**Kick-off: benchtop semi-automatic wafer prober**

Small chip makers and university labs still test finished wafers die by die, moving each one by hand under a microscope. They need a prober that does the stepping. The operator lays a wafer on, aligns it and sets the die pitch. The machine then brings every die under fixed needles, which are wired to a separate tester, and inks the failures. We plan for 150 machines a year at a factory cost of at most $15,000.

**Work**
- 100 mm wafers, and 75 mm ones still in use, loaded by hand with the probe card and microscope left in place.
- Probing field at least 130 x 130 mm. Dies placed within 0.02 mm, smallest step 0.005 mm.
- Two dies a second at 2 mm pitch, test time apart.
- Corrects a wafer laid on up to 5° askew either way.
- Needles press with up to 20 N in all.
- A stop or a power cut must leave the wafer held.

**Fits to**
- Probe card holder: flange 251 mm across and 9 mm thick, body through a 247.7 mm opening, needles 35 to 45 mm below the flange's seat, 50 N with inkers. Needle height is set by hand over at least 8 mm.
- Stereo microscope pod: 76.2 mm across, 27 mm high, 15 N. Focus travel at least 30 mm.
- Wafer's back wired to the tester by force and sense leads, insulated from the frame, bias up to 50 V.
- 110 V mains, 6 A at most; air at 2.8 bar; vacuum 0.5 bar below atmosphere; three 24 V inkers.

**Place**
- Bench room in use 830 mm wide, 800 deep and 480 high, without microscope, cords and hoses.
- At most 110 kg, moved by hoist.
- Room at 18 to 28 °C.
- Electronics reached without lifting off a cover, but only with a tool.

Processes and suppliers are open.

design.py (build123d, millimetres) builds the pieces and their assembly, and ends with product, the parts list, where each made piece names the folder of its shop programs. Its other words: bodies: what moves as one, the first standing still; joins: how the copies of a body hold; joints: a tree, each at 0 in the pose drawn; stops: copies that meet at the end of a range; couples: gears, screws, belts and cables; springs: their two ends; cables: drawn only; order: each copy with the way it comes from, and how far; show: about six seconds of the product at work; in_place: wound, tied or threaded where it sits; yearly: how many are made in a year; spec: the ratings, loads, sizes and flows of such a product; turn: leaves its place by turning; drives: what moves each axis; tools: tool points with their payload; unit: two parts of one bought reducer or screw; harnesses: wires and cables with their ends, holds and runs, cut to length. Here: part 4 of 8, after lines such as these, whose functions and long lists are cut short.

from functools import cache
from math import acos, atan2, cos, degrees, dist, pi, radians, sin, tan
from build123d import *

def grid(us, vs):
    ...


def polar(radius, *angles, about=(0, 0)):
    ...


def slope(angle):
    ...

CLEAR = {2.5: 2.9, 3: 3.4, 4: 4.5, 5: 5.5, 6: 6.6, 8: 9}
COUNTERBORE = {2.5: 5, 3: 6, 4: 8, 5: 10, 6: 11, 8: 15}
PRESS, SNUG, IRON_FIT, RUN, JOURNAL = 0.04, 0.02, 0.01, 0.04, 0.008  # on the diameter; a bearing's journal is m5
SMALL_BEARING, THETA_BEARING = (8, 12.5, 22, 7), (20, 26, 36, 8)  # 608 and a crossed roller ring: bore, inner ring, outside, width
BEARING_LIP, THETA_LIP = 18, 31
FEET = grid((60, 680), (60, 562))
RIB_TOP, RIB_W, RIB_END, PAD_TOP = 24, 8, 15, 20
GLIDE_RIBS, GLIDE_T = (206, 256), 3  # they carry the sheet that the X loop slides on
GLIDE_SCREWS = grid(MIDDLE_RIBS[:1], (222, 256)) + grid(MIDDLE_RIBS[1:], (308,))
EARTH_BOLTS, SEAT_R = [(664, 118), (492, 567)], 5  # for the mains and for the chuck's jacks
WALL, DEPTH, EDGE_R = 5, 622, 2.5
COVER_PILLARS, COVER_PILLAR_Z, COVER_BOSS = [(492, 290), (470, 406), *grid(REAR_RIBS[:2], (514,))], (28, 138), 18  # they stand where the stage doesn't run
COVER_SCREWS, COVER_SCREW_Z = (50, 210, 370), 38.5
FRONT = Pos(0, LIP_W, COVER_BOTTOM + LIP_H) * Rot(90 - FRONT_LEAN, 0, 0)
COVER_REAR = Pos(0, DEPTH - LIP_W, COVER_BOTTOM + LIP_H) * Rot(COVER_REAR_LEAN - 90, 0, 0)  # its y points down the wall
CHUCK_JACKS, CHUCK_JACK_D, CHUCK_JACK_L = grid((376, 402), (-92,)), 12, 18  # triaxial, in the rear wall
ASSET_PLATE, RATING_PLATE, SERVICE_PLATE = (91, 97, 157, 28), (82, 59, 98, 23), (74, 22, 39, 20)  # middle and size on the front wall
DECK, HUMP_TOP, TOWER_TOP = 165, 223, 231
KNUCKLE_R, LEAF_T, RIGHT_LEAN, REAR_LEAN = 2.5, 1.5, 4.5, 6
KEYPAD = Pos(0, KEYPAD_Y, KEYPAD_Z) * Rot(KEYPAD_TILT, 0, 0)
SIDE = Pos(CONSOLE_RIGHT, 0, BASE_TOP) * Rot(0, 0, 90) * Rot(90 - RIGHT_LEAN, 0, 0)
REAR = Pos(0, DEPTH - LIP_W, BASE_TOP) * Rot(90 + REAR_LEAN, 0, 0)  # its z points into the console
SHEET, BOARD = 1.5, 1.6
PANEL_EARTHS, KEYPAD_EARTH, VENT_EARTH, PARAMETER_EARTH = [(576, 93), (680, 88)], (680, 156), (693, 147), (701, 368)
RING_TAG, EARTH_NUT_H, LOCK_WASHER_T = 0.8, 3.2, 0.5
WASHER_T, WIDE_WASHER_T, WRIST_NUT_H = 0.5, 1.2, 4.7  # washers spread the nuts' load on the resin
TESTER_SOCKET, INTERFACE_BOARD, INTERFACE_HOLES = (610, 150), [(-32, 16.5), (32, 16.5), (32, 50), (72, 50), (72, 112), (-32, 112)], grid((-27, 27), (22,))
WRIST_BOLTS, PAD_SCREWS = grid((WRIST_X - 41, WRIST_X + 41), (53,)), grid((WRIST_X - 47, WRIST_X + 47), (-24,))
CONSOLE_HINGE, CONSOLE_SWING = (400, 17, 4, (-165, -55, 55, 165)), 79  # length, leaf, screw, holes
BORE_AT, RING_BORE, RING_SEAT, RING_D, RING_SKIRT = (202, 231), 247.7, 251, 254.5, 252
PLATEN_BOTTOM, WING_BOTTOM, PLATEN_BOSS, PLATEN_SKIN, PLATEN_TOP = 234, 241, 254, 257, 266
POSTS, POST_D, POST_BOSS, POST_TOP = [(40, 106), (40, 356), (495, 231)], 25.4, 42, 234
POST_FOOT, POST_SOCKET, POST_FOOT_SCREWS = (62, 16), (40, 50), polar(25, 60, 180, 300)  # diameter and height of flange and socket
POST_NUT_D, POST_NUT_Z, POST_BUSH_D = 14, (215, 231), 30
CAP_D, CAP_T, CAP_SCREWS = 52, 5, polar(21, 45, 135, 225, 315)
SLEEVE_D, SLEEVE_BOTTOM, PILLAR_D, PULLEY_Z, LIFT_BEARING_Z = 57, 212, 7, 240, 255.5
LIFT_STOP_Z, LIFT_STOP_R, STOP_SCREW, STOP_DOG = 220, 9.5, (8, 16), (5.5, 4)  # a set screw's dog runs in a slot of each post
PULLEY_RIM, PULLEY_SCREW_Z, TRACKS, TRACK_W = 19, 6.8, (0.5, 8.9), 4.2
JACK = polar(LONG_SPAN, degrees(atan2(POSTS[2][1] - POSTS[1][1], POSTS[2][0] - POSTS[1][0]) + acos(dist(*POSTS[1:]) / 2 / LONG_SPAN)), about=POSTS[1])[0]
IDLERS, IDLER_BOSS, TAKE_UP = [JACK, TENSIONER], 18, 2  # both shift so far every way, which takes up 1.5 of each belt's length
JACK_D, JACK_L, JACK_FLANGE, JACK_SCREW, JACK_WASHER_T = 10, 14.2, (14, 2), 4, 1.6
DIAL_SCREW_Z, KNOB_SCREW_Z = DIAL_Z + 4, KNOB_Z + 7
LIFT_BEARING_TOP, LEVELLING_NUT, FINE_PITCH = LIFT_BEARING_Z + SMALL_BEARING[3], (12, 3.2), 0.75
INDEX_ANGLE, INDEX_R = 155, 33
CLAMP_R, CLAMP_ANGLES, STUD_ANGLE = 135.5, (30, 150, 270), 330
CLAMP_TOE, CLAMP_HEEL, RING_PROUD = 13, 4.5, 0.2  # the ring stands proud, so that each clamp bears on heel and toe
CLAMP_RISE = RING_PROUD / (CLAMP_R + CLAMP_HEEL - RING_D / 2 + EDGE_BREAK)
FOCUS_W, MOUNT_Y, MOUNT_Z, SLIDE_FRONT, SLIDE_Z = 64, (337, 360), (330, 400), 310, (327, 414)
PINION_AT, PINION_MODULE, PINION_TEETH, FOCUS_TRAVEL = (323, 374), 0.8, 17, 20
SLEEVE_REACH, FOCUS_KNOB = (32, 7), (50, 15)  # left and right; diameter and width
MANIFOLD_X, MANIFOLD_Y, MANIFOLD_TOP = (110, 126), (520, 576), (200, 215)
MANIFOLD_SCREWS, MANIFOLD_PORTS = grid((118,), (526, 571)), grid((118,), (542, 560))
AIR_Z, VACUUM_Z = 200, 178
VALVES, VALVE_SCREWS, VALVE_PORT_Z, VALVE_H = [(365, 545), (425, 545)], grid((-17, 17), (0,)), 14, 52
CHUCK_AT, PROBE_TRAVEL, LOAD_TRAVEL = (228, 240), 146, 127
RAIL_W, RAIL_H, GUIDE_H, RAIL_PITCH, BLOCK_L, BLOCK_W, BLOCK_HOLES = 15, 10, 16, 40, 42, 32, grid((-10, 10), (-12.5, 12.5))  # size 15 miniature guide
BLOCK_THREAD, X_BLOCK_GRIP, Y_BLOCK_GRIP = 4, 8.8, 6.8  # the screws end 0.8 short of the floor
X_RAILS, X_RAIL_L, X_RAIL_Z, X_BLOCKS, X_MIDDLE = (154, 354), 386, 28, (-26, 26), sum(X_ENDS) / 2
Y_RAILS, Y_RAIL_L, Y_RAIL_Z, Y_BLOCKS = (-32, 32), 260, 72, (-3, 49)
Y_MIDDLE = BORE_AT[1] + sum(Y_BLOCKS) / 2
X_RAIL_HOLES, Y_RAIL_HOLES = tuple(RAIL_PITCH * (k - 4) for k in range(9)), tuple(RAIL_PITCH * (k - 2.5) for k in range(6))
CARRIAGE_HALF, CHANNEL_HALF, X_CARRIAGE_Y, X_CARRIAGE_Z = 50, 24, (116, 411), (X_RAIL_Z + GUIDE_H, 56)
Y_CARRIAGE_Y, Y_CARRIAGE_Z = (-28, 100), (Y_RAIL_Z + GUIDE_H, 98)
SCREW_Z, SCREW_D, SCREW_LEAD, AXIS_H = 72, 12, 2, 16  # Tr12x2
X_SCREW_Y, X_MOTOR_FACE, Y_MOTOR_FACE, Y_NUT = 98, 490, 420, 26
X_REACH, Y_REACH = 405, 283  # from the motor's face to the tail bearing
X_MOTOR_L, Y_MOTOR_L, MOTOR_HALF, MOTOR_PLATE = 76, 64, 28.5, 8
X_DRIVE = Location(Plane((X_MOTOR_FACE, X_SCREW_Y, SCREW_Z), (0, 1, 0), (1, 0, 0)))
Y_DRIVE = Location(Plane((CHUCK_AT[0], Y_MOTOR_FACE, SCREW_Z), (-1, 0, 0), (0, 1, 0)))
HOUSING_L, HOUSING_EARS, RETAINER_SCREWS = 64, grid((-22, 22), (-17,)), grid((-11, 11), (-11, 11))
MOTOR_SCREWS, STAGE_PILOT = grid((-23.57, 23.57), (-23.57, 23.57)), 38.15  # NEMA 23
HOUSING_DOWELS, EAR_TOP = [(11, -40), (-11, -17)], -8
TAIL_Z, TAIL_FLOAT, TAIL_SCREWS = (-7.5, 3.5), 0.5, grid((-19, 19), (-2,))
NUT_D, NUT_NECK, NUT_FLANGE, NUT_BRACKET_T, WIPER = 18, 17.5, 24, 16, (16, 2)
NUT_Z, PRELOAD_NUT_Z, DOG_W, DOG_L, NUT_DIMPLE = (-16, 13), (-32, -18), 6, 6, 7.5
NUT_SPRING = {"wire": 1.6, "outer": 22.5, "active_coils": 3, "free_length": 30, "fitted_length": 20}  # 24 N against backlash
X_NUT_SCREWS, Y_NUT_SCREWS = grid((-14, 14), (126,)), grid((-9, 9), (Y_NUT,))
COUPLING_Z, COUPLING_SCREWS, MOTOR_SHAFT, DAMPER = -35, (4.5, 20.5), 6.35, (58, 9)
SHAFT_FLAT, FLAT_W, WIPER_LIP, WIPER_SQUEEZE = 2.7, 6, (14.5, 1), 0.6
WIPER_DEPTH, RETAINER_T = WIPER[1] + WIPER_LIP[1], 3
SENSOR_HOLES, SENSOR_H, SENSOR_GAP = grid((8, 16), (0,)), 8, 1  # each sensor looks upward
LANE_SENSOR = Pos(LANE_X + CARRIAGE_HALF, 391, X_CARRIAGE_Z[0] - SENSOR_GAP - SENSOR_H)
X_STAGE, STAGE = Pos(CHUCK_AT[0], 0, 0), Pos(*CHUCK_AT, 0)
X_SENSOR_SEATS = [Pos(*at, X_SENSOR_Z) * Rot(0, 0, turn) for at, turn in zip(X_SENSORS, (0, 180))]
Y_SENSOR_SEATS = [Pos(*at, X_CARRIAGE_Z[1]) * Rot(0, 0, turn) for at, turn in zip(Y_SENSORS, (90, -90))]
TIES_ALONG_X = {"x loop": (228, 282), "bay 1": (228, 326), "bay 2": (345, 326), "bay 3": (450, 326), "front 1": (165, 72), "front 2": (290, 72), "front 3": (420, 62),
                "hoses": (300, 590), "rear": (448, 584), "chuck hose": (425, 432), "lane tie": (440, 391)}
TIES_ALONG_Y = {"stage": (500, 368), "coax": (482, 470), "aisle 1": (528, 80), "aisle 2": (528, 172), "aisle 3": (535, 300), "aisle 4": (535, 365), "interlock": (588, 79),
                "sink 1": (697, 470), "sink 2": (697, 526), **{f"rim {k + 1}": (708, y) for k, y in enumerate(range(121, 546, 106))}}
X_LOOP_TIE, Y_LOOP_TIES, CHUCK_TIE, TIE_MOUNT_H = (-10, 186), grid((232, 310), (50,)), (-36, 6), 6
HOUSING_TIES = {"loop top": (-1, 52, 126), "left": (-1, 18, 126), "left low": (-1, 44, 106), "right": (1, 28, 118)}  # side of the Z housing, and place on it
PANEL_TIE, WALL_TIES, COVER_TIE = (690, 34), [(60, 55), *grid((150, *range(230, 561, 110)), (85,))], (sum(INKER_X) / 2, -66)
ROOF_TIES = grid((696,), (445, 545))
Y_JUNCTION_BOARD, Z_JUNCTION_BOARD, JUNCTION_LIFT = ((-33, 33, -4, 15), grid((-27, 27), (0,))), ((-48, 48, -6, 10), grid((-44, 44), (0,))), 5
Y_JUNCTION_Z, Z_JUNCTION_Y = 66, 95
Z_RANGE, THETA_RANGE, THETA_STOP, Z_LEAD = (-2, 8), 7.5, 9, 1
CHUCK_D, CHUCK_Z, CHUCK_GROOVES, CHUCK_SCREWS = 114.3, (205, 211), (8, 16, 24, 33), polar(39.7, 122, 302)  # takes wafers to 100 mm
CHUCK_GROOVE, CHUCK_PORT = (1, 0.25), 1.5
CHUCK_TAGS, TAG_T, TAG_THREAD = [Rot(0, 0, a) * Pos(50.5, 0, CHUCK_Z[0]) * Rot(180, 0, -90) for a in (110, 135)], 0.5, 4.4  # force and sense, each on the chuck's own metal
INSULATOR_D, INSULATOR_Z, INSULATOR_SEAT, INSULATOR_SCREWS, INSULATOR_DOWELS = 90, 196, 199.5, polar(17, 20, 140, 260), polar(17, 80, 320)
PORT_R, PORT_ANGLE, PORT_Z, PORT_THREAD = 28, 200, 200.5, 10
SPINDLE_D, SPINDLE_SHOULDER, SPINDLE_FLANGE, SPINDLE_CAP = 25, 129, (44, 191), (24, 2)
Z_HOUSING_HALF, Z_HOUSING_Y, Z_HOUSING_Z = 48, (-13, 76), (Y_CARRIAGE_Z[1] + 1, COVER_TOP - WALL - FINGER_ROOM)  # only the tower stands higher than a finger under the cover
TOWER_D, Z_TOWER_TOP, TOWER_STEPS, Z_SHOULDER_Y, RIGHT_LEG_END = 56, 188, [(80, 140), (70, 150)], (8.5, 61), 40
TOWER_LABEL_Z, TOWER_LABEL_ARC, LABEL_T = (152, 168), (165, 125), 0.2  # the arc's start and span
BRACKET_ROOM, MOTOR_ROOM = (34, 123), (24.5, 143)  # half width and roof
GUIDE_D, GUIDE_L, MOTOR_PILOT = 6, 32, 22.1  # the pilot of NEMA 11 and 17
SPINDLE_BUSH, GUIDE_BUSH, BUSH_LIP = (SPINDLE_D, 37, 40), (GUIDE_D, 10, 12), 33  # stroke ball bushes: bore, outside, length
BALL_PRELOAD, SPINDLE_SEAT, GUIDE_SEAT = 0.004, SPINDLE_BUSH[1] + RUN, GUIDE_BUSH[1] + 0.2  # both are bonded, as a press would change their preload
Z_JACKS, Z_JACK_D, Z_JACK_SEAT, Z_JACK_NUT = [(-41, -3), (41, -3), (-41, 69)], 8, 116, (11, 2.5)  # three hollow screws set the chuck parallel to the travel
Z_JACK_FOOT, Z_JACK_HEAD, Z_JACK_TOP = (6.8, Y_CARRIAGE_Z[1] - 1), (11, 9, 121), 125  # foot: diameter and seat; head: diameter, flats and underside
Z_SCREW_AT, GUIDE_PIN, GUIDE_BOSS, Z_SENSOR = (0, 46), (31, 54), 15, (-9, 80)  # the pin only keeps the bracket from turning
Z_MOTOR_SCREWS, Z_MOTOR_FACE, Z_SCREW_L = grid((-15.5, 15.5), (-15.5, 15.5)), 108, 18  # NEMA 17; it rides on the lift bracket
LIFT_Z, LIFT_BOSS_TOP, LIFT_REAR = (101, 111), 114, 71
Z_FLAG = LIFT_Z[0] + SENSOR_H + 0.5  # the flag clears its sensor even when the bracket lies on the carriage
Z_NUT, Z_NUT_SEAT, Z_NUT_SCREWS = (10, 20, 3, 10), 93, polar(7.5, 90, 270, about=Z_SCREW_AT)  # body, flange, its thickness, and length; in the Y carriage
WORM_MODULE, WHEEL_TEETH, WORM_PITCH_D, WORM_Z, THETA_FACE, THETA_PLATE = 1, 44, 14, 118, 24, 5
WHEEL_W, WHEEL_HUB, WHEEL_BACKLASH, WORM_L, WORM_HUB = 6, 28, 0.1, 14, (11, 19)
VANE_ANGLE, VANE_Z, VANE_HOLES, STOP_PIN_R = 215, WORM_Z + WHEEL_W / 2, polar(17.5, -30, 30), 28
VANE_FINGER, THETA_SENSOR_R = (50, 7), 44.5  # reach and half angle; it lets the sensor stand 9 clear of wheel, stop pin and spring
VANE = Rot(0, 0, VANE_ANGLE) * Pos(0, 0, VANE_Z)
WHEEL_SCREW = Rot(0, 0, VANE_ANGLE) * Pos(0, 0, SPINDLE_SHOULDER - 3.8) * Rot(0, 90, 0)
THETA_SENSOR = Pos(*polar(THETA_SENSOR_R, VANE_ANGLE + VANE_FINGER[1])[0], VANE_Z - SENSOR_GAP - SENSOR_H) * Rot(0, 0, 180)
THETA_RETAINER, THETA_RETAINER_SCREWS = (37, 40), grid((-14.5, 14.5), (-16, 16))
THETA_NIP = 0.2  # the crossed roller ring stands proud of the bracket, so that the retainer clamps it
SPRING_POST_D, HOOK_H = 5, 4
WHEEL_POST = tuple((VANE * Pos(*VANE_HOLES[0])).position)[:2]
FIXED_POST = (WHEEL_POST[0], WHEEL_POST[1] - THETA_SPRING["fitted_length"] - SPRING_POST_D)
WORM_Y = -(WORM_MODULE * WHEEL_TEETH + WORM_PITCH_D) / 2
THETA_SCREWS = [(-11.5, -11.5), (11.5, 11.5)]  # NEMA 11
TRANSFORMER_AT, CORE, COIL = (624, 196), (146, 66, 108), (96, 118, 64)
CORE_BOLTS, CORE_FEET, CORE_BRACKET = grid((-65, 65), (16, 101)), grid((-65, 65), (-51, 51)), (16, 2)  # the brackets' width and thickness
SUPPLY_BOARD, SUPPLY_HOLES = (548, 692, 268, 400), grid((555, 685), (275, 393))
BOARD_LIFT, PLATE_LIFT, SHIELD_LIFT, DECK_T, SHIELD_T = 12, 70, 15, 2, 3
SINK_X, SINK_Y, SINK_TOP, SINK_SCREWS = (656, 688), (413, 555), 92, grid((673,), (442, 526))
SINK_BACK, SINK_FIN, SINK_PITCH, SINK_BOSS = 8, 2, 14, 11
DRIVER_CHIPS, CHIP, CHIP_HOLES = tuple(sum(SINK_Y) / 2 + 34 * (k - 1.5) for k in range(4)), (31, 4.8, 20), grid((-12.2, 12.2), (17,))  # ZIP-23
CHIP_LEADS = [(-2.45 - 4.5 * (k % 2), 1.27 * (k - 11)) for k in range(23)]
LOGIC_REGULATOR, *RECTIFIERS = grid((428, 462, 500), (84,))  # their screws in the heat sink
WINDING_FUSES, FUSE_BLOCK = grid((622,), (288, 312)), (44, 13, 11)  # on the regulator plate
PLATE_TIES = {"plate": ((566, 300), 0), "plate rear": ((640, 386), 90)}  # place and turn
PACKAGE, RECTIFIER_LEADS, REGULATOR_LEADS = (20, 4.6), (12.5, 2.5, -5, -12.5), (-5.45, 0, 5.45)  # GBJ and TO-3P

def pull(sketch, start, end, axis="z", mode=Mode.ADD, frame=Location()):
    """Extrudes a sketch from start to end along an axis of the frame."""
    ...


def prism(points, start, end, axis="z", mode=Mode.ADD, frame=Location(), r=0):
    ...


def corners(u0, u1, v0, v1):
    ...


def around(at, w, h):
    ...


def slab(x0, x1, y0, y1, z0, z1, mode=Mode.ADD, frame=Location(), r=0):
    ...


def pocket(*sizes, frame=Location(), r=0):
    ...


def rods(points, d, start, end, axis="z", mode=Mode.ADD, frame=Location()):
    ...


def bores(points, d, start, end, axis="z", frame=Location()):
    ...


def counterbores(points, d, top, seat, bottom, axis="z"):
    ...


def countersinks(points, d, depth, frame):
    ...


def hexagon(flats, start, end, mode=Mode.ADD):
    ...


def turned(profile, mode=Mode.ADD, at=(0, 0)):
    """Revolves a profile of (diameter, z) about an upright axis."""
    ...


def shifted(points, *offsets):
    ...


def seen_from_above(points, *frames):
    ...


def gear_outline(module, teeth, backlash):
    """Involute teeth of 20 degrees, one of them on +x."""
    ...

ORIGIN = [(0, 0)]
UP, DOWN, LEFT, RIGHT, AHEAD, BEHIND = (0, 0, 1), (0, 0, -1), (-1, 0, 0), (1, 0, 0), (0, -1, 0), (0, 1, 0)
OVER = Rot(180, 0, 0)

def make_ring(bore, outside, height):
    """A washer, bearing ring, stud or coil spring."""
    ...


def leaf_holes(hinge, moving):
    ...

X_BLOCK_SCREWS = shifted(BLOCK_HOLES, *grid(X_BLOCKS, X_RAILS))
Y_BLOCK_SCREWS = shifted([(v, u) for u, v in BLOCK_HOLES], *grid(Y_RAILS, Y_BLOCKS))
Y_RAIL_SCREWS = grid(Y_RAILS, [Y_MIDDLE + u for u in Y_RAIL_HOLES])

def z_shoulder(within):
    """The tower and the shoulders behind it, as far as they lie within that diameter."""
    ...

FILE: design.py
def make_tower_label():
    start, span = TOWER_LABEL_ARC
    with BuildPart() as label:
        with BuildSketch(Plane.XZ.rotated((0, 0, start))):
            Polygon(*corners(TOWER_D / 2, TOWER_D / 2 + LABEL_T, *TOWER_LABEL_Z), align=None)
        revolve(axis=Axis.Z, revolution_arc=span)
    return label.part


def make_z_housing():
    """A bridge over the lift bracket. Its steps keep a finger's room from the cover's edge wherever the stage stands."""
    (floor, top), (_, rear), half = Z_HOUSING_Z, Z_HOUSING_Y, Z_HOUSING_HALF
    with BuildPart() as housing:
        slab(-half, half, *Z_HOUSING_Y, floor, Z_JACK_SEAT, r=3)
        for d, z in ((4 * half, top), *TOWER_STEPS):
            pull(z_shoulder(d), Z_JACK_SEAT, z)
        rods(ORIGIN, TOWER_D, TOWER_STEPS[-1][1], Z_TOWER_TOP)
        # Rooms for lift bracket, guide bush, worm wheel and motor, and vane
        pocket(-BRACKET_ROOM[0], BRACKET_ROOM[0], -TOWER_D, rear, floor, BRACKET_ROOM[1])
        pocket(0, half, RIGHT_LEG_END, rear, floor, BRACKET_ROOM[1])
        pocket(-MOTOR_ROOM[0], MOTOR_ROOM[0], -TOWER_D, rear, floor, MOTOR_ROOM[1])
        pocket(-BRACKET_ROOM[0], BRACKET_ROOM[0], -TOWER_D, -1, floor, MOTOR_ROOM[1], r=10.5)
        bores(ORIGIN, SPINDLE_SEAT, Z_TOWER_TOP - SPINDLE_BUSH[2], Z_TOWER_TOP)
        bores(ORIGIN, BUSH_LIP, MOTOR_ROOM[1], Z_TOWER_TOP)
        bores([GUIDE_PIN], GUIDE_D - SNUG, BRACKET_ROOM[1], top)
        bores(Z_JACKS, Z_JACK_D, floor, Z_JACK_SEAT)
        for side, y, z in HOUSING_TIES.values():
            bores([(y, z)], 3, side * half, side * (half - 9), "x")
    return housing.part


def z_jack_blank():
    (foot, bottom), (head, _, under), bore, top = Z_JACK_FOOT, Z_JACK_HEAD, CLEAR[4], Z_JACK_TOP
    with BuildPart() as blank:
        turned([(bore, bottom), (foot, bottom), (foot, bottom + 1.2), (Z_JACK_D, bottom + 1.8), (Z_JACK_D, under - 2), (foot, under - 2), (foot, under), (head, under), (head, top), (bore, top)])
    return blank.part


def make_z_jack():
    """It is turned by its flats; a screw through it holds it down, and a nut locks it in the housing."""
    head, flats, under = Z_JACK_HEAD
    with BuildPart() as jack:
        add(z_jack_blank())
        for turn in (0, 180):
            pocket(-head, head, flats / 2, head, under, Z_JACK_TOP, frame=Rot(0, 0, turn))
    return jack.part


def make_lift_bracket():
    """Hangs on the spindle by a crossed roller ring, so that the spindle's long bush takes the screw's moment, and carries both motors.
    The wing at its left front takes the theta sensor, stop and spring. The flag at its rear comes down to the Z sensor."""
    (bottom, top), worm, plate, side, lug = LIFT_Z, [(WORM_Y, WORM_Z)], THETA_FACE - THETA_PLATE, BRACKET_ROOM[0] - 1.5, GUIDE_PIN[0] + GUIDE_BOSS / 2 + 1
    flag, pad, face = (Z_SENSOR[0] - 6, Z_SENSOR[0] + 6, LIFT_REAR, Z_SENSOR[1] + 5), THETA_SENSOR.position.Z, top - THETA_NIP
    hollows = [(-11, -22), (plate, -22), (THETA_FACE, -12), (side, RIGHT_LEG_END + 2), (-side, -16), *corners(*flag)[:2]]
    with BuildSketch() as plan:
        Polygon((-54, -42), (-11, -42), *hollows[:2], (plate, WORM_Y - 15), (THETA_FACE, WORM_Y - 15), hollows[2], (side, -3), hollows[3], (lug, RIGHT_LEG_END + 8), (lug, LIFT_REAR),
                (-side, LIFT_REAR), hollows[4], (-54, -16), align=None)
        Polygon(*corners(*flag), align=None)
        fillet([plan.vertices().sort_by_distance(at)[0] for at in (*hollows, (-54, -42), (-54, -16))], 4.5)
    with BuildPart() as bracket:
        pull(plan.sketch, bottom, LIFT_BOSS_TOP)
        pocket(-60, 60, -50, LIFT_REAR - 3, pad, LIFT_BOSS_TOP)
        prism([(-60, -23), (-8, -23), (-8, -50), (60, -50), (60, 30), (-60, 30)], face, pad, mode=Mode.SUBTRACT)
        pocket(-60, 60, Z_SCREW_AT[1] - 22, LIFT_REAR - 3, Z_MOTOR_FACE, pad)
        pocket(flag[1] + 6, 60, Z_SCREW_AT[1], LIFT_REAR, Z_MOTOR_FACE, LIFT_BOSS_TOP)
        pocket(-60, 60, LIFT_REAR, flag[3], bottom, Z_FLAG)
        slab(plate, THETA_FACE, WORM_Y - 15, WORM_Y + 15, face, WORM_Z + 14.5)
        rods([FIXED_POST], 8, face, VANE_Z + SHEET)
        rods([GUIDE_PIN], GUIDE_BOSS, Z_MOTOR_FACE, LIFT_BOSS_TOP)
        bores(ORIGIN, THETA_BEARING[2], top - THETA_BEARING[3], top)
        bores(ORIGIN, THETA_LIP, bottom, top)
        bores([Z_SCREW_AT], MOTOR_PILOT, bottom, top)
        countersinks(Z_MOTOR_SCREWS, 3, Z_MOTOR_FACE - bottom, Pos(*Z_SCREW_AT, bottom) * OVER)
        bores([GUIDE_PIN], GUIDE_SEAT, LIFT_BOSS_TOP - GUIDE_BUSH[2], LIFT_BOSS_TOP)
        bores([GUIDE_PIN], GUIDE_D + 2, bottom, top)
        bores(polar(STOP_PIN_R, VANE_ANGLE), 3 - SNUG, bottom, top)
        bores(THETA_RETAINER_SCREWS + seen_from_above(SENSOR_HOLES, THETA_SENSOR), 3, bottom, pad)
        bores([FIXED_POST], 3, VANE_Z + SHEET - 9, VANE_Z + SHEET)
        bores(worm, 17, plate, THETA_FACE, "x")
        bores(worm, MOTOR_PILOT, THETA_FACE - 2, THETA_FACE, "x")
        bores(shifted(THETA_SCREWS, *worm), CLEAR[2.5], plate, THETA_FACE, "x")
    return bracket.part


def make_ball_bush(bore, outside, length):
    """The balls are preloaded on the shaft, which slides and turns in them without play."""
    with BuildPart() as bush:
        turned(corners(bore, outside, 0, length))
        chamfer(bush.edges().filter_by(GeomType.CIRCLE), 0.4)
    return bush.part


def make_theta_retainer():
    with BuildPart() as retainer:
        slab(*around((0, 0), *THETA_RETAINER), 0, SHEET, r=4)
        bores(ORIGIN, THETA_LIP, 0, SHEET)
        bores(THETA_RETAINER_SCREWS, CLEAR[3], 0, SHEET)
    return retainer.part


def make_theta_vane():
    """Lies on the worm wheel. An edge of its finger passes the home sensor, and the stop pin stands in its slot."""
    def sector(inner, outer, half):
        with BuildSketch() as ring:
            Circle(outer)
            Circle(inner, mode=Mode.SUBTRACT)
            Polygon((0, 0), *polar(2 * outer, -half, half), align=None, mode=Mode.INTERSECT)
        return ring.sketch

    with BuildSketch() as outline:
        add([sector(WHEEL_HUB / 2 + 0.3, *size) for size in ((20.7, 44), (33, 18), VANE_FINGER)])
        fillet(outline.vertices().filter_by(lambda v: v.center().length > 20), 1)
        SlotArc(Edge.make_circle(STOP_PIN_R, start_angle=-THETA_STOP, end_angle=THETA_STOP), 3.6, mode=Mode.SUBTRACT)
    with BuildPart() as vane:
        pull(outline.sketch, 0, SHEET)
        bores(VANE_HOLES, 3.2, 0, SHEET)
    return vane.part


def make_spring_post():
    """The spring's hook lies in its groove."""
    top = HOOK_H + 3.5
    with BuildPart() as post:
        turned([(0, -6.5), (2.2, -6.5), (3, -6.1), (3, -1), (2.3, -1), (2.3, 0), (SPRING_POST_D, 0), (SPRING_POST_D, top), (0, top)])
        turned(corners(3, SPRING_POST_D, HOOK_H - 0.5, HOOK_H + 0.5), Mode.SUBTRACT)
        pocket(-SPRING_POST_D, SPRING_POST_D, -0.5, 0.5, top - 1.2, top)
    return post.part


def make_square_motor(side, length, shaft, holes, screw, depth):
    """The shaft leaves toward -z."""
    with BuildPart() as motor:
        slab(*around((0, 0), side, side), 0, length)
        chamfer(motor.edges().filter_by(Axis.Z), side / 14)
        rods(ORIGIN, 22, -1.8, 0)
        bores(ORIGIN, shaft + RUN, -2, length - 2)
        bores(holes, screw, 0, depth)
    return motor.part


def make_z_nut():
    body, flange, thick, length = Z_NUT
    with BuildPart() as nut:
        rods([Z_SCREW_AT], flange, 0, thick)
        rods([Z_SCREW_AT], body, thick, length)
        bores([Z_SCREW_AT], 6 + RUN, 0, length)
        bores(Z_NUT_SCREWS, CLEAR[2.5], 0, thick)
    return nut.part


def make_spindle(stock=0):
    """It ends short of the bearing's lower face, so that the cap clamps bearing and worm wheel against its shoulder. The stock is ground off its flange."""
    bottom, seat, way, (flange, under) = LIFT_Z[1] - THETA_BEARING[3] + 0.3, THETA_BEARING[0] + JOURNAL, SPINDLE_D + BALL_PRELOAD, SPINDLE_FLANGE
    top = INSULATOR_Z + stock
    with BuildPart() as spindle:
        turned([(0, bottom), (seat - 1, bottom), (seat, bottom + 0.5), (seat, SPINDLE_SHOULDER), (way - 1, SPINDLE_SHOULDER), (way, SPINDLE_SHOULDER + 1), (way, under),
                (flange, under), (flange, top), (0, top)])
        for d, shoulder in ((THETA_BEARING[0], SPINDLE_SHOULDER), (SPINDLE_D, under)):
            turned(corners(d - 0.6, d + 1, shoulder - 2, shoulder), Mode.SUBTRACT)  # relief for the grinding wheel
        bores(ORIGIN, 5, bottom, bottom + 12)
        bores(INSULATOR_SCREWS, 3, under, top)
        bores(INSULATOR_DOWELS, 3 - SNUG, under, top)
    return spindle.part

def make_spindle_cap():
    return make_ring(CLEAR[5], *SPINDLE_CAP)


def worm_wheel_blank(d):
    bore, under = THETA_BEARING[0] + RUN, WORM_Z - WHEEL_W / 2
    with BuildPart() as blank:
        turned([(bore, LIFT_Z[1]), (SPINDLE_CAP[0], LIFT_Z[1]), (SPINDLE_CAP[0], under), (d, under), (d, VANE_Z), (WHEEL_HUB, VANE_Z), (WHEEL_HUB, SPINDLE_SHOULDER), (bore, SPINDLE_SHOULDER)])
    return blank.part


def make_worm_wheel():
    """Right-handed teeth at the worm's lead angle."""
    twist = degrees(WHEEL_W * WORM_MODULE / WORM_PITCH_D / (WORM_MODULE * WHEEL_TEETH / 2))
    teeth = gear_outline(WORM_MODULE, WHEEL_TEETH, WHEEL_BACKLASH).face()
    with BuildPart() as wheel:
        loft([Pos(0, 0, WORM_Z + side * WHEEL_W / 2) * Rot(0, 0, side * twist / 2) * teeth for side in (-1, 1)], ruled=True)
        bores(ORIGIN, WHEEL_HUB, LIFT_Z[1], SPINDLE_SHOULDER)
        add(worm_wheel_blank(WHEEL_HUB + 2))
        bores(ORIGIN, 4, 0, WHEEL_HUB / 2, frame=WHEEL_SCREW)
        bores(VANE_HOLES, 3, -WHEEL_W, 0, frame=VANE)
    return wheel.part


def worm_blank():
    tip, half, (hub, top) = WORM_PITCH_D + 2 * WORM_MODULE, WORM_L / 2, WORM_HUB
    with BuildPart() as blank:
        turned([(5, -half), (tip - 2, -half), (tip, 1 - half), (tip, half - 1), (tip - 2, half), (hub, half), (hub, top), (5, top)])
    return blank.part


def make_worm():
    """One right-handed start along z, with a groove on +x at z = 0."""
    m, r, lean = WORM_MODULE, WORM_PITCH_D / 2, slope(20)
    with BuildPart() as groove:
        with BuildLine():
            Helix(pi * m, pi * m, r)
        with BuildSketch(Plane.XZ):
            Polygon((r - 1.25 * m, -m * (pi / 4 - 1.25 * lean)), (r + 1.2 * m, -m * (pi / 4 + 1.2 * lean)), (r + 1.2 * m, m * (pi / 4 + 1.2 * lean)), (r - 1.25 * m, m * (pi / 4 - 1.25 * lean)), align=None)
        sweep(is_frenet=True)
    with BuildPart() as worm:
        add(worm_blank())
        for k in range(-3, 3):
            add(Pos(0, 0, k * pi * m) * groove.part, mode=Mode.SUBTRACT)
        bores([(0, 14)], 3, 0, -6, "x")
    return worm.part


def insulator_blank(stock=0):
    with BuildPart() as blank:
        rods(ORIGIN, INSULATOR_D, INSULATOR_Z - stock, CHUCK_Z[0] + stock)
    return blank.part


def make_insulator(stock=0):
    """Vacuum enters by the barb in its notch and rises through the middle. The stock is lapped off both faces."""
    bottom, top, port = INSULATOR_Z - stock, CHUCK_Z[0] + stock, Rot(0, 0, PORT_ANGLE)
    with BuildPart() as disc:
        add(insulator_blank(stock))
        turned(corners(5.6, 9.6, CHUCK_Z[0] - 1.15, top), Mode.SUBTRACT)  # O-ring 6 x 1.5
        pocket(PORT_R, INSULATOR_D, -9, 9, bottom, top, frame=port, r=4.5)
        bores(INSULATOR_SCREWS, COUNTERBORE[4], INSULATOR_SEAT, top)
        bores(INSULATOR_SCREWS, CLEAR[3], bottom, top)
        bores(INSULATOR_DOWELS, 3 + RUN, bottom, top)
        bores(CHUCK_SCREWS, CLEAR[2.5], bottom, top)
        bores([CHUCK_TIE], 3, bottom, top)
        bores(ORIGIN, 2.5, PORT_Z, top)
        bores([(0, PORT_Z)], 3, -2, PORT_R, "x", port)
        bores([(0, PORT_Z)], 5, PORT_R - PORT_THREAD - 3, PORT_R, "x", port)
    return disc.part


def make_solder_tag(bore, outside):
    with BuildPart() as tag:
        rods(ORIGIN, outside, 0, TAG_T)
        slab(0, outside / 2 + 7, -1.5, 1.5, 0, TAG_T, r=1)
        bores(ORIGIN, bore, 0, TAG_T)
        bores([(outside / 2 + 5, 0)], 1.4, 0, TAG_T)
    return tag.part


def make_o_ring():
    with BuildPart() as ring:
        Torus(3.75, 0.75)
    return ring.part


def chuck_blank(stock=0):
    bottom, top = CHUCK_Z
    with BuildPart() as blank:
        turned([(0, bottom - stock), (CHUCK_D - 3, bottom - stock), (CHUCK_D, bottom + 1.5), (CHUCK_D, top - 0.8), (CHUCK_D - 4.5, top + stock), (0, top + stock)])
    return blank.part


def make_chuck():
    (bottom, top), (width, depth) = CHUCK_Z, CHUCK_GROOVE
    with BuildPart() as chuck:
        add(chuck_blank())
        for r in CHUCK_GROOVES:
            turned(corners(2 * r - width, 2 * r + width, top - depth, top), Mode.SUBTRACT)
        pocket(-CHUCK_GROOVES[-1], CHUCK_GROOVES[-1], -width / 2, width / 2, top - depth, top)  # feeds the rings
        bores(ORIGIN, CHUCK_PORT, bottom, top)
        counterbores(CHUCK_SCREWS, 2.5, top, bottom + 2.5, bottom)
        bores(seen_from_above(ORIGIN, *CHUCK_TAGS), 2.5, bottom, bottom + TAG_THREAD)
    return chuck.part


# Power supply

def make_transformer():
    w, d, h = CORE
    with BuildPart() as transformer:
        slab(*around((0, 0), w, d), 2, 2 + h)
        slab(*around((0, 0), *COIL[:2]), 2 + (h - COIL[2]) / 2, 2 + (h + COIL[2]) / 2, r=22)
        bores(CORE_BOLTS, CLEAR[5], -d / 2, d / 2, "y")
    return transformer.part


def make_transformer_bracket():
    """Its upright lies on y = 0, its foot points to +y."""
    (w, t), reach = CORE_BRACKET, CORE_FEET[1][1] - CORE[1] / 2
    with BuildPart() as bracket:
        prism([(0, 0), (reach + w / 2, 0), (reach + w / 2, t), (t, t), (t, CORE[2] + 1), (0, CORE[2] + 1)], -w / 2, w / 2, "x")
        fillet(bracket.edges().filter_by(Axis.X).sort_by_distance((0, t, t))[0], t)
        fillet(bracket.edges().filter_by(Axis.X).sort_by_distance((0, 0, 0))[0], 2 * t)
        bores(grid((0,), (CORE_BOLTS[0][1], CORE_BOLTS[1][1])), CLEAR[5], 0, t, "y")
        bores([(0, reach)], CLEAR[5], 0, t)
    return bracket.part


def make_stud_spacer(height, depth=7):
    """A hexagon spacer with an M3 stud below and a tapped hole above."""
    with BuildPart() as spacer:
        hexagon(5.5, 0, height)
        rods(ORIGIN, 3, -6, 0)
        bores(ORIGIN, 3, height - depth, height)
    return spacer.part


def make_supply_deck(t):
    with BuildPart() as deck:
        slab(*SUPPLY_BOARD, 0, t, r=4)
        bores(SUPPLY_HOLES, CLEAR[3], 0, t)
    return deck.part


def make_regulator_plate():
    with BuildPart() as plate:
        add(make_supply_deck(DECK_T))
        bores(WINDING_FUSES + [at for at, _ in PLATE_TIES.values()], CLEAR[3], 0, DECK_T)
    return plate.part


def make_fuse_block():
    """A cartridge in two clips, with a solder tag at each end and an M3 insert below."""
    length, width, height = FUSE_BLOCK
    with BuildPart() as block:
        slab(*around((0, 0), length, width), 0, 5, r=2)
        rods([(0, height - 3.2)], 6.3, -16, 16, "x")
        for side in (-1, 1):
            slab(*around((side * 13, 0), 6, 8), 5, height)
            slab(*around((side * length / 2, 0), 12, 4), 5, 5.8)
        bores(ORIGIN, 3, 0, 4.5)
    return block.part


def make_capacitor():
    with BuildPart() as can:
        rods(ORIGIN, 35, 0, 62)
        fillet(can.edges().group_by(Axis.Z)[-1], 2)
    return can.part


def sink_profile():
    with BuildSketch() as profile:
        Polygon(*corners(SINK_X[0], SINK_X[0] + SINK_BACK, *SINK_Y), align=None)
        for y in range(*SINK_Y, SINK_PITCH):
            Polygon(*corners(*SINK_X, y, y + SINK_FIN), align=None)
        with Locations(*SINK_SCREWS):
            Circle(SINK_BOSS / 2)
            Circle(CLEAR[5] / 2, mode=Mode.SUBTRACT)
    return profile.sketch


def make_heat_sink():
    """An extruded profile with its fins upright. It stands on a pad of the base, in heat-sink compound: the 28 W of drivers, bridges and regulator warm it by about 20 K."""
    with BuildPart() as sink:
        pull(sink_profile(), PAD_TOP, SINK_TOP)
        bores(shifted(CHIP_HOLES, *grid(DRIVER_CHIPS, (PAD_TOP + BOARD_LIFT + BOARD,))) + [*RECTIFIERS, LOGIC_REGULATOR], 3, SINK_X[0], SINK_X[0] + SINK_BACK - 1, "x")
    return sink.part


def make_driver_chip():
    """Its back lies on x = 0, its leads stand on z = 0."""
    w, t, h = CHIP
    with BuildPart() as chip:
        slab(-t, 0, -w / 2, w / 2, 4, h)
        for x, y in CHIP_LEADS:
            slab(*around((x, y), 0.5, 0.6), 0, 4.5)
            slab(x, 1 - t / 2, y - 0.3, y + 0.3, 4, 4.5)
        bores(CHIP_HOLES, 3.2, -t, 0, "x")
    return chip.part


def make_flat_package(w, leads):
    """Lies on its back, with its screw on the origin and its leads toward -y."""
    length, t = PACKAGE
    with BuildPart() as package:
        slab(-w / 2, w / 2, -length + 7, 7, 0, t)
        for x in leads:
            slab(x - 0.5, x + 0.5, -length - 1, -4, 2.7, 3.4)
        bores(ORIGIN, 3.2, 0, t)
    return package.part


# Where each copy sits

def on(points, z=0, frame=Location(), turn=Location()):
    return [frame * Pos(u, v, z) * turn for u, v in points]


def facing(point, way, x=None):
    return Location(Plane(origin=point, x_dir=x, z_dir=way))


def in_each(frames, places):
    return [frame * place for frame in frames for place in places]


def between(a, b, z):
    return Pos((a[0] + b[0]) / 2, (a[1] + b[1]) / 2, z) * Rot(0, 0, degrees(atan2(b[1] - a[1], b[0] - a[0])))


QUARTER = Rot(0, 0, 90)
DRIVES = [X_DRIVE, Y_DRIVE]
TAILS = [X_DRIVE * Pos(0, 0, -X_REACH), Y_DRIVE * Pos(0, 0, -Y_REACH)]
DAMPERS = [X_DRIVE * Pos(0, 0, X_MOTOR_L + 1), Y_DRIVE * Pos(0, 0, Y_MOTOR_L + 1)]
MIDDLE, BORE, KNOB_POST = Pos(BORE_AT[0], 0, 0), Pos(*BORE_AT, 0), Pos(*POSTS[2], 0)
THETA_MOTOR = STAGE * facing((THETA_FACE, WORM_Y, WORM_Z), RIGHT, BEHIND)
Z_MOTOR = STAGE * Pos(*Z_SCREW_AT, Z_MOTOR_FACE)
Y_JUNCTION, Z_JUNCTION = X_STAGE * facing((-CARRIAGE_HALF, Y_MIDDLE, Y_JUNCTION_Z), LEFT, AHEAD), STAGE * Pos(0, Z_JUNCTION_Y, Y_CARRIAGE_Z[1])
JUNCTION_SPACERS = on(Y_JUNCTION_BOARD[1], 0, Y_JUNCTION) + on(Z_JUNCTION_BOARD[1], 0, Z_JUNCTION)
PORT = STAGE * Rot(0, 0, PORT_ANGLE)
LEAD_NUTS = [X_DRIVE * Pos(0, 0, CHUCK_AT[0] - X_MOTOR_FACE), Y_DRIVE * Pos(0, 0, CHUCK_AT[1] + Y_NUT - Y_MOTOR_FACE) * Rot(0, 0, 180)]
RETAINERS = [place for drive, tail in zip(DRIVES, TAILS) for place in (drive * Pos(0, 0, -HOUSING_L - RETAINER_T), tail * Pos(0, 0, TAIL_Z[0] - RETAINER_T))]
SPINDLE_END = STAGE * Pos(0, 0, LIFT_Z[1] - THETA_BEARING[3] - SPINDLE_CAP[1])
UNDER_CHUCK = on(CHUCK_SCREWS, INSULATOR_Z, STAGE, Rot(0, 0, PORT_ANGLE) * OVER)
PINION = MIDDLE * facing((0, *PINION_AT), RIGHT, BEHIND)
FOCUS_SIDES = [MIDDLE * facing((way[0] * FOCUS_W / 2, *PINION_AT), way, (0, way[0], 0)) for way in (LEFT, RIGHT)]
FOCUS_ENDS = [side * Pos(0, 0, reach) for side, reach in zip(FOCUS_SIDES, SLEEVE_REACH)]
CLAMPS = [BORE * Rot(0, 0, a) * Pos(CLAMP_R, 0, PLATEN_TOP) for a in CLAMP_ANGLES]
EARTH = BORE * Rot(0, 0, STUD_ANGLE) * Pos(CLAMP_R, 0, PLATEN_TOP) * Rot(0, 0, -STUD_ANGLE)
INDEX = KNOB_POST * Rot(0, 0, INDEX_ANGLE) * Pos(INDEX_R, 0, PLATEN_TOP)
REGULATOR = Pos(MANIFOLD_X[0] - 12, MANIFOLD_PORTS[1][1], AIR_Z)
TRANSFORMER = Pos(*TRANSFORMER_AT, PAD_TOP)
LEAF_FACE, WALL_LEAF_HOLES = KNUCKLE_R - LEAF_T, leaf_holes(CONSOLE_HINGE, True)
INTERFACE = REAR * Pos(*TESTER_SOCKET) * Pos(0, 1, 0) * Rot(90, 0, 0)
SUPPLY_Z = [PAD_TOP + BOARD_LIFT, PAD_TOP + BOARD_LIFT + BOARD + PLATE_LIFT, PAD_TOP + BOARD_LIFT + BOARD + PLATE_LIFT + DECK_T + SHIELD_LIFT]
TIES = {**{name: Pos(*at, PAD_TOP) for name, at in TIES_ALONG_X.items()}, **{name: Pos(*at, PAD_TOP) * QUARTER for name, at in TIES_ALONG_Y.items()},
        "carriage": X_STAGE * Pos(*X_LOOP_TIE, X_CARRIAGE_Z[0]) * OVER,
        **{name: X_STAGE * facing((-CARRIAGE_HALF, *at), LEFT, BEHIND) for name, at in zip(("flank", "y loop"), Y_LOOP_TIES)},
        **{name: STAGE * facing((side * Z_HOUSING_HALF, y, z), (side, 0, 0), BEHIND) for name, (side, y, z) in HOUSING_TIES.items()},
        "insulator": STAGE * Pos(*CHUCK_TIE, INSULATOR_Z) * QUARTER * OVER,
        **{name: Pos(*at, SUPPLY_Z[1] + DECK_T) * Rot(0, 0, turn) for name, (at, turn) in PLATE_TIES.items()}}
PANEL_TIES = {"panel": REAR * Pos(*PANEL_TIE) * QUARTER, **{f"wall {k + 1}": place for k, place in enumerate(on(WALL_TIES, -WALL, SIDE, OVER))},
              **{f"roof {k + 1}": place for k, place in enumerate(on(ROOF_TIES, HUMP_TOP - WALL, turn=QUARTER * OVER))}, "cover": COVER_REAR * Pos(*COVER_TIE, -WALL) * QUARTER * OVER}
# The earth studs of base, inlet, rear panel, keypad, vent plate, parameter panel and the chuck's jacks, and their rings. On each: toothed washer, nut, toothed washer, rings, nut
EARTHS = list(zip((Pos(*EARTH_BOLTS[0], PAD_TOP), *on(PANEL_EARTHS, 0, REAR), KEYPAD * Pos(*KEYPAD_EARTH, -WALL) * OVER, REAR * Pos(*VENT_EARTH),
                   Pos(*PARAMETER_EARTH, TOWER_TOP) * OVER, Pos(*EARTH_BOLTS[1], PAD_TOP)), (1, 1, 3, 1, 2, 1, 1)))
WRIST_NUTS = on(WRIST_BOLTS, -WALL - WIDE_WASHER_T, FRONT, OVER)
LIFT_PULLEYS = [place * Rot(0, 0, turn) for place, turn in zip(on(POSTS, PULLEY_Z), (0, 0, 180))]
LOW_BELT, HIGH_BELT = (PULLEY_Z + z + 0.05 for z in TRACKS)
VALVE_PORTS = in_each(on(VALVES, PAD_TOP), [facing((0, 15 * way[1], VALVE_PORT_Z), way) for way in (AHEAD, BEHIND)])
DRIVERS = on(grid(SINK_X[:1], DRIVER_CHIPS), SUPPLY_Z[0] + BOARD)
PACKAGES = [facing((SINK_X[0], *at), LEFT, AHEAD) for at in (*RECTIFIERS, LOGIC_REGULATOR)]

PLACES = {
    # Base and cover
    "Base": [Location()],
    "Foot": on(FEET),
    "Earth bolt": on(EARTH_BOLTS, PAD_TOP + 12),
    "Earth nut": [stud * Pos(0, 0, z) for stud, rings in EARTHS for z in (LOCK_WASHER_T, 2 * LOCK_WASHER_T + EARTH_NUT_H + rings * RING_TAG)],
    "Earth washer": [stud * Pos(0, 0, z) for stud, _ in EARTHS for z in (0, LOCK_WASHER_T + EARTH_NUT_H)],
    "Tie mount": list(TIES.values()),
    "Tie mount screw": in_each(TIES.values(), [Pos(0, 0, 1.5)]),
    "Glide sheet": [Pos(0, 0, PAD_TOP)],
    "Glide sheet screw": on(GLIDE_SCREWS, PAD_TOP + GLIDE_T),
    "Cover": [Location()],
    "Cover screw": [facing((x, DEPTH, COVER_SCREW_Z), BEHIND) for x in COVER_SCREWS],
    "Cover pillar": on(COVER_PILLARS, COVER_PILLAR_Z[0]),
    "Chuck jack": on(CHUCK_JACKS, 0, COVER_REAR),
    "Jack earth tag": on(CHUCK_JACKS, -WALL, COVER_REAR, QUARTER * OVER),
    "Chuck jack nut": on(CHUCK_JACKS, -WALL - TAG_T, COVER_REAR, OVER),
    "Asset plate": on([ASSET_PLATE[:2]], 0, FRONT),
    "Rating plate": on([RATING_PLATE[:2]], 0, FRONT),
    "Service plate": on([SERVICE_PLATE[:2]], 0, FRONT),
    # X axis and Y axis
    "X rail": on(grid((X_MIDDLE,), X_RAILS), X_RAIL_Z),
    "X guide block": on([(x, y) for y in X_RAILS for x in X_BLOCKS], X_RAIL_Z, X_STAGE),
    "X rail screw": on(grid([X_MIDDLE + u for u in X_RAIL_HOLES], X_RAILS), X_RAIL_Z + RAIL_H - 4.5),
    "X carriage": [X_STAGE],
    "X block screw": on(X_BLOCK_SCREWS, X_CARRIAGE_Z[0] + X_BLOCK_GRIP, X_STAGE),
    "Y rail": on(grid(Y_RAILS, (Y_MIDDLE,)), Y_RAIL_Z, X_STAGE, QUARTER),
    "Y guide block": on(grid(Y_RAILS, Y_BLOCKS), Y_RAIL_Z, STAGE, QUARTER),
    "Y rail screw": on(Y_RAIL_SCREWS, Y_RAIL_Z + RAIL_H - 4.5, X_STAGE),
    "Y carriage": [STAGE],
    "Y block screw": on(Y_BLOCK_SCREWS, Y_CARRIAGE_Z[0] + Y_BLOCK_GRIP, STAGE),
    "Drive housing": DRIVES,
    "Housing screw": in_each(DRIVES, [facing((u, EAR_TOP, w), (0, 1, 0)) for u, w in HOUSING_EARS]),
    "Housing dowel": in_each(DRIVES, [facing((u, -AXIS_H - 6, w), (0, 1, 0)) for u, w in HOUSING_DOWELS]),
    "Thrust bearing outer ring": in_each(DRIVES, [Pos(0, 0, k * SMALL_BEARING[3] - HOUSING_L) for k in (0, 1)]),
    "Thrust bearing inner ring": in_each(DRIVES, [Pos(0, 0, k * SMALL_BEARING[3] - HOUSING_L) for k in (0, 1)]),
    "Bearing retainer": RETAINERS,
    "Retainer screw": in_each(RETAINERS, on(RETAINER_SCREWS, turn=OVER)),
    "X lead screw": [X_DRIVE],
    "Y lead screw": [Y_DRIVE],
    "Bearing spacer": in_each(DRIVES, [Pos(0, 0, -50)]),
    "Locknut": in_each(DRIVES, [Pos(0, 0, z) for z in (-46, -42)]),
    "Coupling": in_each(DRIVES, [Pos(0, 0, COUPLING_Z)]),
    "Coupling set screw": in_each(DRIVES, [facing((0, SHAFT_FLAT + 6, COUPLING_Z + z), (0, 1, 0)) for z in COUPLING_SCREWS]),
    "Lead nut": LEAD_NUTS,
    "Nut set screw": in_each(LEAD_NUTS, [facing((0, NUT_DIMPLE + 6, 0), (0, 1, 0))]),
    "Preload nut": LEAD_NUTS,
    "Nut spring": in_each(LEAD_NUTS, [Pos(0, 0, -NUT_BRACKET_T / 2 - NUT_SPRING["fitted_length"])]),
    "Wiper": in_each(LEAD_NUTS, [Pos(0, 0, z) for z in (NUT_Z[1] - WIPER_DEPTH, PRELOAD_NUT_Z[0] + WIPER_LIP[1])]),
    "X nut bracket": [X_STAGE],
    "X bracket screw": on(X_NUT_SCREWS, X_CARRIAGE_Z[0] + 6.5, X_STAGE),
    "Y nut bracket": [STAGE],
    "Y bracket screw": on(Y_NUT_SCREWS, Y_CARRIAGE_Z[0] + 5.5, STAGE),
    "Tail block": TAILS,
    "Tail bearing outer ring": in_each(TAILS, [Pos(0, 0, -SMALL_BEARING[3])]),
    "Tail bearing inner ring": in_each(TAILS, [Pos(0, 0, -SMALL_BEARING[3])]),
    "Tail clip": in_each(TAILS, [Pos(0, 0, -SMALL_BEARING[3] - 0.7)]),
    "Tail screw": in_each(TAILS, [facing((u, EAR_TOP, w), (0, 1, 0)) for u, w in TAIL_SCREWS]),
    "X motor case": [X_DRIVE],
    "X motor shaft": [X_DRIVE],
    "Y motor case": [Y_DRIVE],
    "Y motor shaft": [Y_DRIVE],
    "Stage motor screw": in_each(DRIVES, on(MOTOR_SCREWS, 5)),
    "Damper": DAMPERS,
    "Damper set screw": in_each(DAMPERS, [facing((0, SHAFT_FLAT + 25, DAMPER[1] / 2), (0, 1, 0))]),
    "X buffer": [RETAINERS[0] * OVER, TAILS[0] * Pos(0, 0, TAIL_Z[1])],
    "Y buffer": [RETAINERS[2] * OVER, TAILS[1] * Pos(0, 0, TAIL_Z[1])],
    "X limit sensor": X_SENSOR_SEATS,
    "Lane sensor": [LANE_SENSOR],
    "X sensor screw": in_each([*X_SENSOR_SEATS, LANE_SENSOR], on(SENSOR_HOLES, 3)),
    "Y limit sensor": in_each([X_STAGE], Y_SENSOR_SEATS),
    "Y sensor screw": in_each([X_STAGE], in_each(Y_SENSOR_SEATS, on(SENSOR_HOLES, 3))),
    "Y junction board": [Y_JUNCTION * Pos(0, 0, JUNCTION_LIFT)],
    "Z junction board": [Z_JUNCTION * Pos(0, 0, JUNCTION_LIFT)],
    "Junction spacer": JUNCTION_SPACERS,
    "Junction screw": in_each(JUNCTION_SPACERS, [Pos(0, 0, JUNCTION_LIFT + BOARD)]),
    # Z and theta unit
    "Z housing": [STAGE],
    "Tower label": [STAGE],
    "Z housing screw": on(Z_JACKS, Z_JACK_TOP, STAGE),
    "Z jack": on(Z_JACKS, 0, STAGE),
    "Z jack nut": on(Z_JACKS, Z_JACK_SEAT, STAGE),
    "Spindle bush": [STAGE * Pos(0, 0, Z_TOWER_TOP - SPINDLE_BUSH[2])],
    "Z motor case": [Z_MOTOR],
    "Z motor screw shaft": [Z_MOTOR * Pos(0, 0, -Z_SCREW_L)],
    "Z nut": [STAGE * Pos(0, 0, Z_NUT_SEAT)],
    "Z nut screw": on(Z_NUT_SCREWS, Z_NUT_SEAT + Z_NUT[2], STAGE),
    "Z motor screw": on(Z_MOTOR_SCREWS, LIFT_Z[0] - Z_MOTOR_FACE, Z_MOTOR, OVER),
    "Guide pin": on([GUIDE_PIN], Z_HOUSING_Z[1] - GUIDE_L, STAGE),
    "Z home sensor": on([Z_SENSOR], Y_CARRIAGE_Z[1], STAGE),
    "Z sensor screw": on(shifted(SENSOR_HOLES, Z_SENSOR), Y_CARRIAGE_Z[1] + 3, STAGE),
    "Lift bracket": [STAGE],
    "Guide bush": on([GUIDE_PIN], LIFT_BOSS_TOP - GUIDE_BUSH[2], STAGE),
    "Theta bearing outer ring": [STAGE * Pos(0, 0, LIFT_Z[1] - THETA_BEARING[3])],
    "Theta bearing inner ring": [STAGE * Pos(0, 0, LIFT_Z[1] - THETA_BEARING[3])],
    "Theta retainer": [STAGE * Pos(0, 0, LIFT_Z[1])],
    "Theta retainer screw": on(THETA_RETAINER_SCREWS, LIFT_Z[1] + SHEET, STAGE),
    "Theta motor case": [THETA_MOTOR],
    "Theta motor shaft": [THETA_MOTOR * Pos(0, 0, -24)],
    "Theta motor screw": on(THETA_SCREWS, -THETA_PLATE, THETA_MOTOR, OVER),
    "Worm": [THETA_MOTOR * Pos(0, 0, -THETA_FACE)],
    "Worm set screw": [THETA_MOTOR * facing((SNUG / 2 - 5.5, 0, 14 - THETA_FACE), LEFT)],
    "Worm wheel": [STAGE],
    "Wheel set screw": [STAGE * WHEEL_SCREW * Pos(0, 0, (THETA_BEARING[0] + JOURNAL) / 2 + 4)],
    "Theta vane": [STAGE * VANE],
    "Vane screw": on(VANE_HOLES[1:], SHEET, STAGE * VANE),
    "Theta stop pin": on(polar(STOP_PIN_R, VANE_ANGLE), VANE_Z + 2 - 20, STAGE),
    "Spring post": on([WHEEL_POST, FIXED_POST], VANE_Z + SHEET, STAGE),
    "Theta spring": [STAGE * facing((WHEEL_POST[0], WHEEL_POST[1] - SPRING_POST_D / 2, VANE_Z + SHEET + HOOK_H), AHEAD)],
    "Theta home sensor": [STAGE * THETA_SENSOR],
    "Theta sensor screw": on(SENSOR_HOLES, 3, STAGE * THETA_SENSOR),
    "Spindle": [STAGE],
    "Spindle cap": [SPINDLE_END],
    "Spindle cap screw": [SPINDLE_END * OVER],
    "Insulator": [STAGE],
    "Insulator dowel": on(INSULATOR_DOWELS, SPINDLE_FLANGE[1], STAGE),
    "Insulator washer": on(INSULATOR_SCREWS, INSULATOR_SEAT, STAGE),
    "Insulator screw": on(INSULATOR_SCREWS, INSULATOR_SEAT + WASHER_T, STAGE),
    "Chuck barb": [PORT * facing((PORT_R, 0, PORT_Z), RIGHT, BEHIND)],
    "Chuck seal": [STAGE * Pos(0, 0, CHUCK_Z[0] - 0.575)],
    "Chuck": [STAGE],
    "Chuck screw": on(CHUCK_SCREWS, CHUCK_Z[0] + 2.5, STAGE),
    "Chuck tag": in_each([STAGE], CHUCK_TAGS),
    "Tag washer": [STAGE * tag * Pos(0, 0, TAG_T) for tag in CHUCK_TAGS],
    "Tag screw": [STAGE * tag * Pos(0, 0, TAG_T + LOCK_WASHER_T) for tag in CHUCK_TAGS],
    "Chuck washer": UNDER_CHUCK,
    "Chuck nut": in_each(UNDER_CHUCK, [Pos(0, 0, 0.5)]),
    # Platen, posts and lift
    "Post foot": on(POSTS, POST_BOSS),
    "Post foot screw": on(shifted(POST_FOOT_SCREWS, *POSTS), POST_BOSS + POST_FOOT[1]),
    "Post": on(POSTS[:2]),
    "Knob post": [KNOB_POST],
    "Post nut": on(POSTS, POST_NUT_Z[0]),
    "Platen": [Location()],
    "Post sleeve": on(POSTS),
    "Post bush": on(POSTS, SLEEVE_BOTTOM),
    "Lift stop screw": in_each(on(POSTS), [facing((0, LIFT_STOP_R + STOP_SCREW[1], LIFT_STOP_Z), BEHIND)]),
    "Post cap": on(POSTS, PLATEN_TOP - CAP_T),
    "Cap screw": on(shifted(CAP_SCREWS, *POSTS), PLATEN_TOP - 3),
    "Lift bearing outer ring": on(POSTS, LIFT_BEARING_Z),
    "Lift bearing inner ring": on(POSTS, LIFT_BEARING_Z),
    "Levelling screw": on(POSTS[:2]),
    "Knob screw": [KNOB_POST],
    "Levelling nut": on(POSTS[:2], LIFT_BEARING_TOP),
    "Lift clip": on(POSTS[2:], LIFT_BEARING_TOP),
    "Lift pulley": LIFT_PULLEYS,
    "Pulley set screw": in_each(LIFT_PULLEYS[2:], [facing((SMALL_BEARING[0] / 2 + 5, 0, PULLEY_SCREW_Z), RIGHT)]),
    "Jack pulley": on(IDLERS, PULLEY_Z - 0.1),
    "Jack pin": on(IDLERS, PLATEN_BOSS),

    "Jack washer": on(IDLERS, PLATEN_BOSS - JACK_L - JACK_FLANGE[1], turn=OVER),
    "Jack screw": on(IDLERS, PLATEN_BOSS - JACK_L - JACK_FLANGE[1] - JACK_WASHER_T, turn=OVER),
    "Side belt": [Pos(0, 0, HIGH_BELT)],
    "Rear belt": [between(POSTS[1], JACK, LOW_BELT), between(JACK, POSTS[2], HIGH_BELT)],
    "Dial": [KNOB_POST],
    "Lift knob": [KNOB_POST],
    "Dial set screw": [KNOB_POST * facing((0, (SMALL_BEARING[0] - RUN) / 2 + 8, z), BEHIND) for z in (DIAL_SCREW_Z, KNOB_SCREW_Z)],
    "Dial index": [INDEX],
    "Index screw": [INDEX * Pos(0, 0, 3)],
    "Platen ring": [BORE],
    "Ring clamp": in_each(CLAMPS, [Pos(CLAMP_HEEL, 0, 0) * Rot(0, degrees(CLAMP_RISE), 0) * Pos(-CLAMP_HEEL, 0, 0)]),
    "Clamp screw": in_each(CLAMPS, [Pos(0, 0, SHEET + RING_PROUD / 2)]),
    "Earth plate": [EARTH],
